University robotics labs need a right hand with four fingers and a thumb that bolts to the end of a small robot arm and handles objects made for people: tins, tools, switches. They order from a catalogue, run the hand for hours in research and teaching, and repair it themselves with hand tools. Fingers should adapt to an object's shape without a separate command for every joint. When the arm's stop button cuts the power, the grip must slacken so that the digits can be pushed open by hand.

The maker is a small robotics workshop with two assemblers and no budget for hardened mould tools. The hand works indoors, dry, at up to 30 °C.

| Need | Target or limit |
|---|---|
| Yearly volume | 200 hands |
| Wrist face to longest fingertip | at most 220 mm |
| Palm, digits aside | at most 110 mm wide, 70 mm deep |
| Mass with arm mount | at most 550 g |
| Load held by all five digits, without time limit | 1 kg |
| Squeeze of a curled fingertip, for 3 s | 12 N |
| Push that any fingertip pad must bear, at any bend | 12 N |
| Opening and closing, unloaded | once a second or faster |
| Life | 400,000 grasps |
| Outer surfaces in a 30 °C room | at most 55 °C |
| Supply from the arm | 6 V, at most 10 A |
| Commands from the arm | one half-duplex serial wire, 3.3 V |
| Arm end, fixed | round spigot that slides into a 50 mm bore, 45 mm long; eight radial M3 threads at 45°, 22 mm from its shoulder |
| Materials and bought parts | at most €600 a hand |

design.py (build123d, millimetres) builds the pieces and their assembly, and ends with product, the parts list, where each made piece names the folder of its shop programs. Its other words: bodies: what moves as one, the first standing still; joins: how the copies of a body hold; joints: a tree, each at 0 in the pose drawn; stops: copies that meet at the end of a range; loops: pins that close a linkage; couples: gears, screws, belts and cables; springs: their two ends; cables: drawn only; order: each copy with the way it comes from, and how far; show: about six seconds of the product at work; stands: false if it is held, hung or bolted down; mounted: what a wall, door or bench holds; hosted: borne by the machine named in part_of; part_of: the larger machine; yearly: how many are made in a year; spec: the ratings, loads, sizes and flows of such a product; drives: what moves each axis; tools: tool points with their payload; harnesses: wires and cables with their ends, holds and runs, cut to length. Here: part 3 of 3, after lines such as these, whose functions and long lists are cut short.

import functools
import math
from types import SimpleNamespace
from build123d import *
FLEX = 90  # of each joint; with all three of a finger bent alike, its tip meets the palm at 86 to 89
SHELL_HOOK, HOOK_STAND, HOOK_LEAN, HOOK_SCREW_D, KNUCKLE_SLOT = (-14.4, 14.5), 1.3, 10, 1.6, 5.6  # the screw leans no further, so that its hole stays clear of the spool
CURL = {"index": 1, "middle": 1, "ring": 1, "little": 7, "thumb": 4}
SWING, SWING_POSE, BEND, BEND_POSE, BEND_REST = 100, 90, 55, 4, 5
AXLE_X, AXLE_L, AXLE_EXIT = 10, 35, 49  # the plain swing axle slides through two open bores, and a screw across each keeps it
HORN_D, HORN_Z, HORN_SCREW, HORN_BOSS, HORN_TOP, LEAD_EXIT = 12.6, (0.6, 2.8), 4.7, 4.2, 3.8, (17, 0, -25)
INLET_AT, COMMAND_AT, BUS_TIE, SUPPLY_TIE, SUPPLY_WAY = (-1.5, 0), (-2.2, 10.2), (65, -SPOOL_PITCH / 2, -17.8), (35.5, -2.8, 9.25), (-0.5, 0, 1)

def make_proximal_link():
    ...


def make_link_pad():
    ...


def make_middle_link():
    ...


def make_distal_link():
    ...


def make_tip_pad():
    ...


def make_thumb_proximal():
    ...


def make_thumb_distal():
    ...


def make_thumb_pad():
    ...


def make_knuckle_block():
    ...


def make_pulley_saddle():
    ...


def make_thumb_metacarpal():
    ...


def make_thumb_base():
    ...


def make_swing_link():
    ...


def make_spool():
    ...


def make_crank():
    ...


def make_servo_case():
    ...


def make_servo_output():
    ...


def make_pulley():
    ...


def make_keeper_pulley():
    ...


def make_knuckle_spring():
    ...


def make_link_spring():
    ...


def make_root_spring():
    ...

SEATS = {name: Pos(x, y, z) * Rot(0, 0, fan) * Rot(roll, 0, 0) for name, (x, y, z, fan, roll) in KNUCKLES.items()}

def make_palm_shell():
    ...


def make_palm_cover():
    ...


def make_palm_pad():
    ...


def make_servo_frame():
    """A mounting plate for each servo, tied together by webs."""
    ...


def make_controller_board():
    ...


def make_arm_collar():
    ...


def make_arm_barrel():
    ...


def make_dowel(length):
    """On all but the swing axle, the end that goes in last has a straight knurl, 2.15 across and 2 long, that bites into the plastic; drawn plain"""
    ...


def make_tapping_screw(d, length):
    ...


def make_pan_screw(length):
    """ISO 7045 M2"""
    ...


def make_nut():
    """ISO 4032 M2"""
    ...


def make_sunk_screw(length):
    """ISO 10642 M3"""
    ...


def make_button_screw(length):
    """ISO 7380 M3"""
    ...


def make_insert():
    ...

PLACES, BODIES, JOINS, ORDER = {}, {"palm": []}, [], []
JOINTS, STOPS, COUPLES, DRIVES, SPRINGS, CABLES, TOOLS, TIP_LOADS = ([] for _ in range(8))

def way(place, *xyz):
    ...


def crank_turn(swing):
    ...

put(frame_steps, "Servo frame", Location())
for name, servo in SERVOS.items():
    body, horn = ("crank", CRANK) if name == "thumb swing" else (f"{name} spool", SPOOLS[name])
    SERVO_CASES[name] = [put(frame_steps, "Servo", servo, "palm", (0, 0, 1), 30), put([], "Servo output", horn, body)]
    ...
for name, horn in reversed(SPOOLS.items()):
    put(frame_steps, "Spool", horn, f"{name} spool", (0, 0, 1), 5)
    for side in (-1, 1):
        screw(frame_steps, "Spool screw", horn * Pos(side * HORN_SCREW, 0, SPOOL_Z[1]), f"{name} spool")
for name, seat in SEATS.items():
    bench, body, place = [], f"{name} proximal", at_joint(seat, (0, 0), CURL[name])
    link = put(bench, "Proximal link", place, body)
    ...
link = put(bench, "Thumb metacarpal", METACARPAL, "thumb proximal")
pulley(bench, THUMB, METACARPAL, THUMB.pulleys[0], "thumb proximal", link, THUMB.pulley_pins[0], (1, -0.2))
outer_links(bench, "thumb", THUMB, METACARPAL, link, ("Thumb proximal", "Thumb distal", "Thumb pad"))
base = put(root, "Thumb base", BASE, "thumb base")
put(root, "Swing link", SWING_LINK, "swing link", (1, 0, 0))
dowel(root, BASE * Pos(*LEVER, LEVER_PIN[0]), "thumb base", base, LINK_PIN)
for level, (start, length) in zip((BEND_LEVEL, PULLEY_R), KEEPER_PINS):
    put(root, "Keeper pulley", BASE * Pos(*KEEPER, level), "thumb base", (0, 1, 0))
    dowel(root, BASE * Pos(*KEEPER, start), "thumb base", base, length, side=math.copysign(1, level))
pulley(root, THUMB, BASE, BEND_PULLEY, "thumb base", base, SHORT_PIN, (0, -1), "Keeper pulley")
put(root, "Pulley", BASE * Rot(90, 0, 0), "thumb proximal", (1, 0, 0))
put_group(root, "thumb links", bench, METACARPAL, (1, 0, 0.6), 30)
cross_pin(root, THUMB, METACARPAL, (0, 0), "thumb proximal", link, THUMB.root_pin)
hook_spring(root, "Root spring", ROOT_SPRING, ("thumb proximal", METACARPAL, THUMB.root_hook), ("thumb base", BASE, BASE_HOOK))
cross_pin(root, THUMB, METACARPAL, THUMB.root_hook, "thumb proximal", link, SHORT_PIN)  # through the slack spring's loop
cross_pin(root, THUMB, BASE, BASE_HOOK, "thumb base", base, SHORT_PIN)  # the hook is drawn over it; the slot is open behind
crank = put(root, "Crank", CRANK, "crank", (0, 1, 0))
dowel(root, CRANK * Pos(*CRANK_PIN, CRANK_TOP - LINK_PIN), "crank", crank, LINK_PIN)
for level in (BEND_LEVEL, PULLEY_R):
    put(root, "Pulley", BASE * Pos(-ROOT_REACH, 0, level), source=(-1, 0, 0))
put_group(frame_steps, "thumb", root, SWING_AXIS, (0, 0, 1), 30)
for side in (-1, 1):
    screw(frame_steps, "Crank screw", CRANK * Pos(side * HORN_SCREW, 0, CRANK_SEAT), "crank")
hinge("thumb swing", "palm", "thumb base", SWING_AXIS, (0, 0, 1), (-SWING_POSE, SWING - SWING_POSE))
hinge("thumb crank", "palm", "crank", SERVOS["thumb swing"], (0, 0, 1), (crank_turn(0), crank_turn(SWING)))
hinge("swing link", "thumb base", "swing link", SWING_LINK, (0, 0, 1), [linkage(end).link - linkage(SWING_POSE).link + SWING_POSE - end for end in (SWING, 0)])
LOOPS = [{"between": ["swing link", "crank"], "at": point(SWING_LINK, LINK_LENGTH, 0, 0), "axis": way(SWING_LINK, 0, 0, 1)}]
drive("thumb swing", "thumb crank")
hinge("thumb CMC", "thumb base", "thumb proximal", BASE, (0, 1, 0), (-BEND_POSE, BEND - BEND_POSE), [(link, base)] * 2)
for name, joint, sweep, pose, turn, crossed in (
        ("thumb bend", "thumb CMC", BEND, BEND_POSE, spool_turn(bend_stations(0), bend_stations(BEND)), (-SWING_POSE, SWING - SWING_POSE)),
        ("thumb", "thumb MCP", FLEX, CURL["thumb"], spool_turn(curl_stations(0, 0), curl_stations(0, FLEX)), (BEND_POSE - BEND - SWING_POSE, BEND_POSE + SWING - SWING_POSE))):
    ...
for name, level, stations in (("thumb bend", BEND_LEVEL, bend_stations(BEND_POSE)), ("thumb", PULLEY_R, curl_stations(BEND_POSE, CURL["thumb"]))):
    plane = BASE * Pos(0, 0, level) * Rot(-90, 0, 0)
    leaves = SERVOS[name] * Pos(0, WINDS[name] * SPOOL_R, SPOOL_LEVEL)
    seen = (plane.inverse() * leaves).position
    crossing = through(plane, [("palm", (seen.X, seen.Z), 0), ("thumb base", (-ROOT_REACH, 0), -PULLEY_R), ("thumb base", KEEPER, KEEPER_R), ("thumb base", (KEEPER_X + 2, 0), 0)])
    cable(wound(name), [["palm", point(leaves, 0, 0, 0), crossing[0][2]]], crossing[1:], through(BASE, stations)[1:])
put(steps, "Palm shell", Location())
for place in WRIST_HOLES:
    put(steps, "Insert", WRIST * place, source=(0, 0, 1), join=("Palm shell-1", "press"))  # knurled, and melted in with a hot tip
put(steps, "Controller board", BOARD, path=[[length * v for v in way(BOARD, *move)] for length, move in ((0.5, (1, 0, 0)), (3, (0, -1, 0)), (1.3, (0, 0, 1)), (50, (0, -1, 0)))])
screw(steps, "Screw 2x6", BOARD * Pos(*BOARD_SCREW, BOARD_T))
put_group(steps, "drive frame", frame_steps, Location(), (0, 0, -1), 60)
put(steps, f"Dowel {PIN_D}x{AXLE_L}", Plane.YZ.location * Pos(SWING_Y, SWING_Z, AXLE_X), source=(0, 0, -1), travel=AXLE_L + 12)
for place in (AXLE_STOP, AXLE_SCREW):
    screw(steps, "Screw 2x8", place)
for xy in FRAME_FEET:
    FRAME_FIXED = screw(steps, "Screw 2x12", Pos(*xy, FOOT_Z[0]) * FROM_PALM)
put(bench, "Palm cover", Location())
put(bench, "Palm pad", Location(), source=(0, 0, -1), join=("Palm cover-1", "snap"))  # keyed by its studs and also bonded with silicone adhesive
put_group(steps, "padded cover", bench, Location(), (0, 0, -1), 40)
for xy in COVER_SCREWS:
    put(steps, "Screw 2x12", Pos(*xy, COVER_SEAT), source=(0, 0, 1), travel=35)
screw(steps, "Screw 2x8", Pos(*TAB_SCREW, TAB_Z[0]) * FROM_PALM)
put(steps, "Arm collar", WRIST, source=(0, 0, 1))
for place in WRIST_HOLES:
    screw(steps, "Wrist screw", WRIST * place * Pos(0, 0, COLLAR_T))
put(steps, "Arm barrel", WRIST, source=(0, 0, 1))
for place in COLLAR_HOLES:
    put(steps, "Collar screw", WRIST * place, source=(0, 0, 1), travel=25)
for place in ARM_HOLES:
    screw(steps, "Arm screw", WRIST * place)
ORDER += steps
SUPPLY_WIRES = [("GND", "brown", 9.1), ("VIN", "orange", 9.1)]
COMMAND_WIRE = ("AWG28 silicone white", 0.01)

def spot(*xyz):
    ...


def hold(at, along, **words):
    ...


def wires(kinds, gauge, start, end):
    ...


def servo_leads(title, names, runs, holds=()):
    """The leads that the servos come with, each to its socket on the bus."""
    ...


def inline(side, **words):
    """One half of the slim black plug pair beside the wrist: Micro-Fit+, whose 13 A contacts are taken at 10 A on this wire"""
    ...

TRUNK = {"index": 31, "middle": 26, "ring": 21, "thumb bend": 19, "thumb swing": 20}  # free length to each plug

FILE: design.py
HARNESSES = [  # the deepest sockets are plugged first
    {"name": "Supply tail", "after": FRAME_FIXED,
     "ends": {"inlet": {"board": "Controller board-1", "ref": "J1"}, "command": {"board": "Controller board-1", "ref": "J10"}, "plug": inline(1, mates="Arm lead.plug")},
     "holds": {"tie": hold(SUPPLY_TIE, SUPPLY_WAY, tie="Servo frame-1", after="Crank screw-2")},  # tied on at the bench
     "runs": [["inlet", 14, "tie", 66, spot(29, -4, 18), spot(24.4, -8.7, 24), spot(18, -19.5, 25), spot(11, -32, 25), "plug"], ["command", 26, spot(28, -2.4, 6), "tie"]],
     "wires": [*wires(SUPPLY_WIRES, "AWG18", "inlet", "plug"), ["COMMAND", "command.1", "plug.3", *COMMAND_WIRE]]},
    servo_leads("Servo trunk", TRUNK, [
        ["thumb bend", 27, spot(63, 28, -21), "first fork"], ["index", 16, "first fork"], ["first fork", 23, "tie"], ["middle", 15, "tie"],
        ["tie", 26, spot(61, -19.5, -21.5), "second fork"], ["ring", 18, "second fork"], ["thumb swing", 16, "second fork"], ["second fork", 16, "fan"],
        *[["fan", length, f"{name} socket"] for name, length in TRUNK.items()]],
        {"first fork": hold((65, 11, -19), (0, -1, 0)), "tie": hold(BUS_TIE, (0, -1, 0), tie="Servo frame-1"),
         "second fork": hold((48, -20.5, -21.5), (-1, 0, 0)), "fan": hold((35, -17.5, -15), (-1, 0.3, 0.7))}),
    servo_leads("Little finger lead", ["little"], [["little", 37, spot(42, -3, -13.5), "little socket"]]),
    servo_leads("Thumb curl lead", ["thumb"], [["thumb", 35, spot(41, 4, -14.3), spot(31, -0.5, -12.5), "thumb socket"]]),
    {"name": "Arm lead",
     "ends": {"plug": inline(-1, mates="Supply tail.plug"), "supply": {"by": "open", "at": spot(-58.5, -36, 28), "out": way(Location(), 1, -0.3, 0), "pitch": 2}},
     "runs": [["plug", 46, spot(-30, -43, 26), "supply"]],
     "wires": [*wires(SUPPLY_WIRES, "AWG18", "plug", "supply"), ["COMMAND", "plug.3", "supply.3", *COMMAND_WIRE]]},
]


def copies(piece, shape):
    return [place * shape for place in PLACES[piece]]


if __name__ == "__main__":
    assembly = Compound(children=[
        *copies("Palm shell", make_palm_shell()),  # Palm shell
        *copies("Palm cover", make_palm_cover()),  # Palm cover
        *copies("Palm pad", make_palm_pad()),  # Palm pad
        *copies("Servo frame", make_servo_frame()),  # Servo frame
        *copies("Controller board", make_controller_board()),  # Controller board
        *copies("Arm collar", make_arm_collar()),  # Arm collar
        *copies("Arm barrel", make_arm_barrel()),  # Arm barrel
        *copies("Knuckle block", make_knuckle_block()),  # Knuckle block
        *copies("Pulley saddle", make_pulley_saddle()),  # Pulley saddle
        *copies("Proximal link", make_proximal_link()),  # Proximal link
        *copies("Link pad", make_link_pad()),  # Link pad
        *copies("Middle link", make_middle_link()),  # Middle link
        *copies("Distal link", make_distal_link()),  # Distal link
        *copies("Tip pad", make_tip_pad()),  # Tip pad
        *copies("Thumb base", make_thumb_base()),  # Thumb base
        *copies("Thumb metacarpal", make_thumb_metacarpal()),  # Thumb metacarpal
        *copies("Thumb proximal", make_thumb_proximal()),  # Thumb proximal
        *copies("Thumb distal", make_thumb_distal()),  # Thumb distal
        *copies("Thumb pad", make_thumb_pad()),  # Thumb pad
        *copies("Crank", make_crank()),  # Crank
        *copies("Swing link", make_swing_link()),  # Swing link
        *copies("Spool", make_spool()),  # Spool
        *copies("Knuckle spring", make_knuckle_spring()),  # Knuckle spring
        *copies("Link spring", make_link_spring()),  # Link spring
        *copies("Root spring", make_root_spring()),  # Root spring
        *copies("Servo", make_servo_case()),  # Servo
        *copies("Servo output", make_servo_output()),  # Servo output
        *copies("Pulley", make_pulley()),  # Pulley
        *copies("Keeper pulley", make_keeper_pulley()),  # Keeper pulley
        *copies("Dowel 2x8", make_dowel(8)),  # Dowel 2x8
        *copies("Dowel 2x10", make_dowel(10)),  # Dowel 2x10
        *copies("Dowel 2x12", make_dowel(12)),  # Dowel 2x12
        *copies("Dowel 2x14", make_dowel(14)),  # Dowel 2x14
        *copies("Dowel 2x16", make_dowel(16)),  # Dowel 2x16
        *copies("Dowel 2x18", make_dowel(18)),  # Dowel 2x18
        *copies("Dowel 2x35", make_dowel(AXLE_L)),  # Dowel 2x35
        *copies("Screw 2x6", make_tapping_screw(2, 6)),  # Screw 2x6
        *copies("Screw 2x8", make_tapping_screw(2, 8)),  # Screw 2x8
        *copies("Screw 2x12", make_tapping_screw(2, 12)),  # Screw 2x12
        *copies("Screw 2x16", make_tapping_screw(2, 16)),  # Screw 2x16
        *copies("Cable screw", make_tapping_screw(2, 6)),  # Cable screw

        *copies("Spring screw", make_tapping_screw(HOOK_SCREW_D, 8)),  # Spring screw
        *copies("Ear bolt", make_pan_screw(8)),  # Ear bolt
        *copies("Ear nut", make_nut()),  # Ear nut
        *copies("Spool screw", make_pan_screw(5)),  # Spool screw
        *copies("Crank screw", make_pan_screw(10)),  # Crank screw
        *copies("Wrist screw", make_sunk_screw(12)),  # Wrist screw
        *copies("Collar screw", make_sunk_screw(20)),  # Collar screw
        *copies("Insert", make_insert()),  # Insert
        *copies("Arm screw", make_button_screw(8)),  # Arm screw
    ])


def made(names, material, finish):
    return {name: {"folder": name.lower().replace(" ", "_"), "material": material, "finish": finish} for name in names}


def gesture(seconds, index, others, swing, bend=0, curl=0):
    """A finger's first 90 shut its knuckle, the rest curl it; the thumb's three joints follow."""
    move = {"thumb crank": round(crank_turn(swing), 1), "thumb CMC": bend - BEND_POSE, "thumb MCP": curl - CURL["thumb"]}
    for name in SEATS:
        shut = index if name == "index" else others
        move |= {f"{name} MCP": min(shut, FLEX) - CURL[name], f"{name} PIP": max(shut - FLEX, 0) - CURL[name]}
    return {"move": move, "seconds": seconds}


SERVO = "TTL bus servo HLS3606M 6 V 0.59 N m 1.3 A, steel gears, magnetic encoder, round horn"
TIP_FORCE, HAND_GRAMS, ADAPTER_GRAMS = 12, 374, 110  # the adapter's mass is an estimate

product = {
    "name": "Five-finger tendon-driven robot hand",
    "yearly": 200,
    "pieces": {
        **made(["Palm shell", "Palm cover", "Pulley saddle", "Proximal link", "Middle link", "Distal link", "Thumb base",
                "Thumb metacarpal", "Thumb proximal", "Thumb distal", "Swing link"], "PLA", "#e4e6e8 plastic"),
        **made(["Servo frame", "Crank", "Spool", "Knuckle block"], "PA12", "#e4e6e8 plastic"),  # all that touches a warm servo, and the eye that is loaded every way
        **made(["Palm pad", "Link pad", "Tip pad", "Thumb pad"], "silicone", "#e2e1dc plastic"),
        **made(["Knuckle spring", "Link spring", "Root spring"], "spring steel", "steel"),
        **made(["Arm collar", "Arm barrel"], "aluminium 6061-T6", "dark grey anodised aluminium"),
        **made(["Controller board"], "FR4", "black plastic"),
        "Servo": {"bought": SERVO, "finish": "black plastic", "grams": 18.5},
        "Servo output": {"bought": SERVO, "finish": "aluminium", "grams": 1.5,
                         "threads": [{"male": False, "d": 2, "pitch": 0.4, "from": [x, 0, HORN_Z[1]], "to": [x, 0, HORN_Z[0]]} for x in (-HORN_SCREW, HORN_SCREW)]},
        "Pulley": {"bought": "ball bearing MR62ZZ 2 x 6 x 2.5", "finish": "steel", "material": "bearing steel 100Cr6", "grams": 0.3},
        "Keeper pulley": {"bought": "ball bearing MR52ZZ 2 x 5 x 2.5", "finish": "steel", "material": "bearing steel 100Cr6", "grams": 0.2},
        **{piece: {"bought": piece.replace("Dowel", "knurled-end dowel pin"), "material": "hardened steel", "finish": "steel"} for piece in PLACES if piece.startswith("Dowel")},
        **{piece: {"bought": piece.replace("Screw", "TAPPING"), "finish": "blackened steel"} for piece in PLACES if piece.startswith("Screw")},
        "Dowel 2x35": {"bought": "plain ground dowel pin 2x35", "material": "hardened steel", "finish": "steel"},
        "Cable screw": {"bought": "TAPPING 2x6", "finish": "zinc steel"},
        "Spring screw": {"bought": "TAPPING 1.6x8", "finish": "blackened steel"},
        "Ear bolt": {"bought": "ISO7045 M2x8"},
        "Ear nut": {"bought": "ISO4032 M2"},
        "Spool screw": {"bought": "ISO7045 M2x5"},
        "Crank screw": {"bought": "ISO7045 M2x10"},
        "Wrist screw": {"bought": "ISO10642 M3x12"},
        "Collar screw": {"bought": "ISO10642 M3x20", "finish": "blackened steel"},
        "Insert": {"bought": "INSERT M3x5"},
        "Arm screw": {"bought": "ISO7380 M3x8", "finish": "blackened steel", "hosted": True},
    },
    "bodies": BODIES, "joins": JOINS, "joints": JOINTS, "stops": STOPS, "loops": LOOPS, "couples": COUPLES, "springs": SPRINGS,
    "drives": DRIVES, "tools": TOOLS,
    # Supply: 6 V, 10 A from a regulator on the arm, through the arm lead and supply tail to J1. The arm's stop button switches
    # that regulator off: the grasp slackens, and the digits can be pushed open by hand.
    # +6V: behind the 10 A fuse F1; 9.1 A with all servos stalled.
    # SERVO2 to SERVO8: from +6V through the 2 A fuses F2 to F8 to the servos on J2 to J8; 1.3 A each at stall.
    # +3V3: 0.6 A from U2, fed by +6V or USB through D1 and D2, for the controller U1 and the bus driver U3.
    # Each servo holds its own driver, magnetic encoder and thermometer, and answers on BUS in its three-wire lead.
    # Heat: the servos stand 8.3 K a watt above the room, the shell 3.6. Board and idle servos make 1.1 W, and the controller allows the windings 3.4 W together
    # without end. In a room of 30 C that is 67 C at the servos, which touch only nylon, and 46 C at the PLA shell. One winding makes 0.9 W at rated torque.
    # The rated grasp, 2 N on each pad, stays within this: straight, a finger takes 0.16 N m (0.6 W) and the thumb 0.18 and 0.08 N m (0.9 W); bent, they take less.
    # A kilogram lies on the five pads, or is clasped between fingers and palm; nipped against the thumb's pad alone, half of that holds.
    # Stall torque is allowed for 3 s, and counts toward the 3.4 W; the thumb's two cables get 0.47 N m until it has swung 45 degrees, for their pulleys' sake.
    # At 70 C in a servo the controller warns the host to put the load down, and at 75 C it switches that servo off.
    # COMMAND: half-duplex serial at 3.3 V, by the third wire of the arm lead and supply tail to J10. USB-C on J9, behind the TVS array U4, is for firmware and bench work.
    # There are no brakes, fans, joint sensors or touch sensors.
    "cables": CABLES, "harnesses": HARNESSES,
    "order": ORDER,
    "show": [gesture(1, 45, 45, 97, 20, 20), gesture(0.8, 0, 0, 5), gesture(0.5, 0, 90, 5), gesture(0.6, 0, 165, 5), gesture(0.4, 90, 165, 5), gesture(0.6, 165, 165, 5, 0, 55),
             gesture(0.5, 90, 90, 5), gesture(0.7, 45, 25, 86, 15), gesture(1, 90, 25, 86, 46, 8), gesture(0.8, 0, 0, SWING_POSE, BEND_POSE, CURL["thumb"])],
    "spec": {"grams": HAND_GRAMS + ADAPTER_GRAMS, "volts": 6, "watts": 55,  # with all servos stalled
             # On the knuckle's mean arm of 13 mm, less its spring: the grasp that is held, with 22 N of cable at rated torque, and the squeeze of a
             # few seconds, with 66 N at stall. The arm changes as the finger bends
             "work": [{"drive": "index MCP", "by": "motor", "out": "index MCP", "travel": FLEX, "newtons": moment, "rated": 1000 * DRIVES[0][duty]} for moment, duty in ((260, "rated"), (820, "peak"))],
             # The links bear this at any bend. A curled finger also gives it, at stall; a straight one gives 8 N, and yields to more
             "loads": [{**load, "newtons": TIP_FORCE} for load in TIP_LOADS]},
    "stands": False, "mounted": ["Arm barrel-1"], "part_of": "robot arm",
}
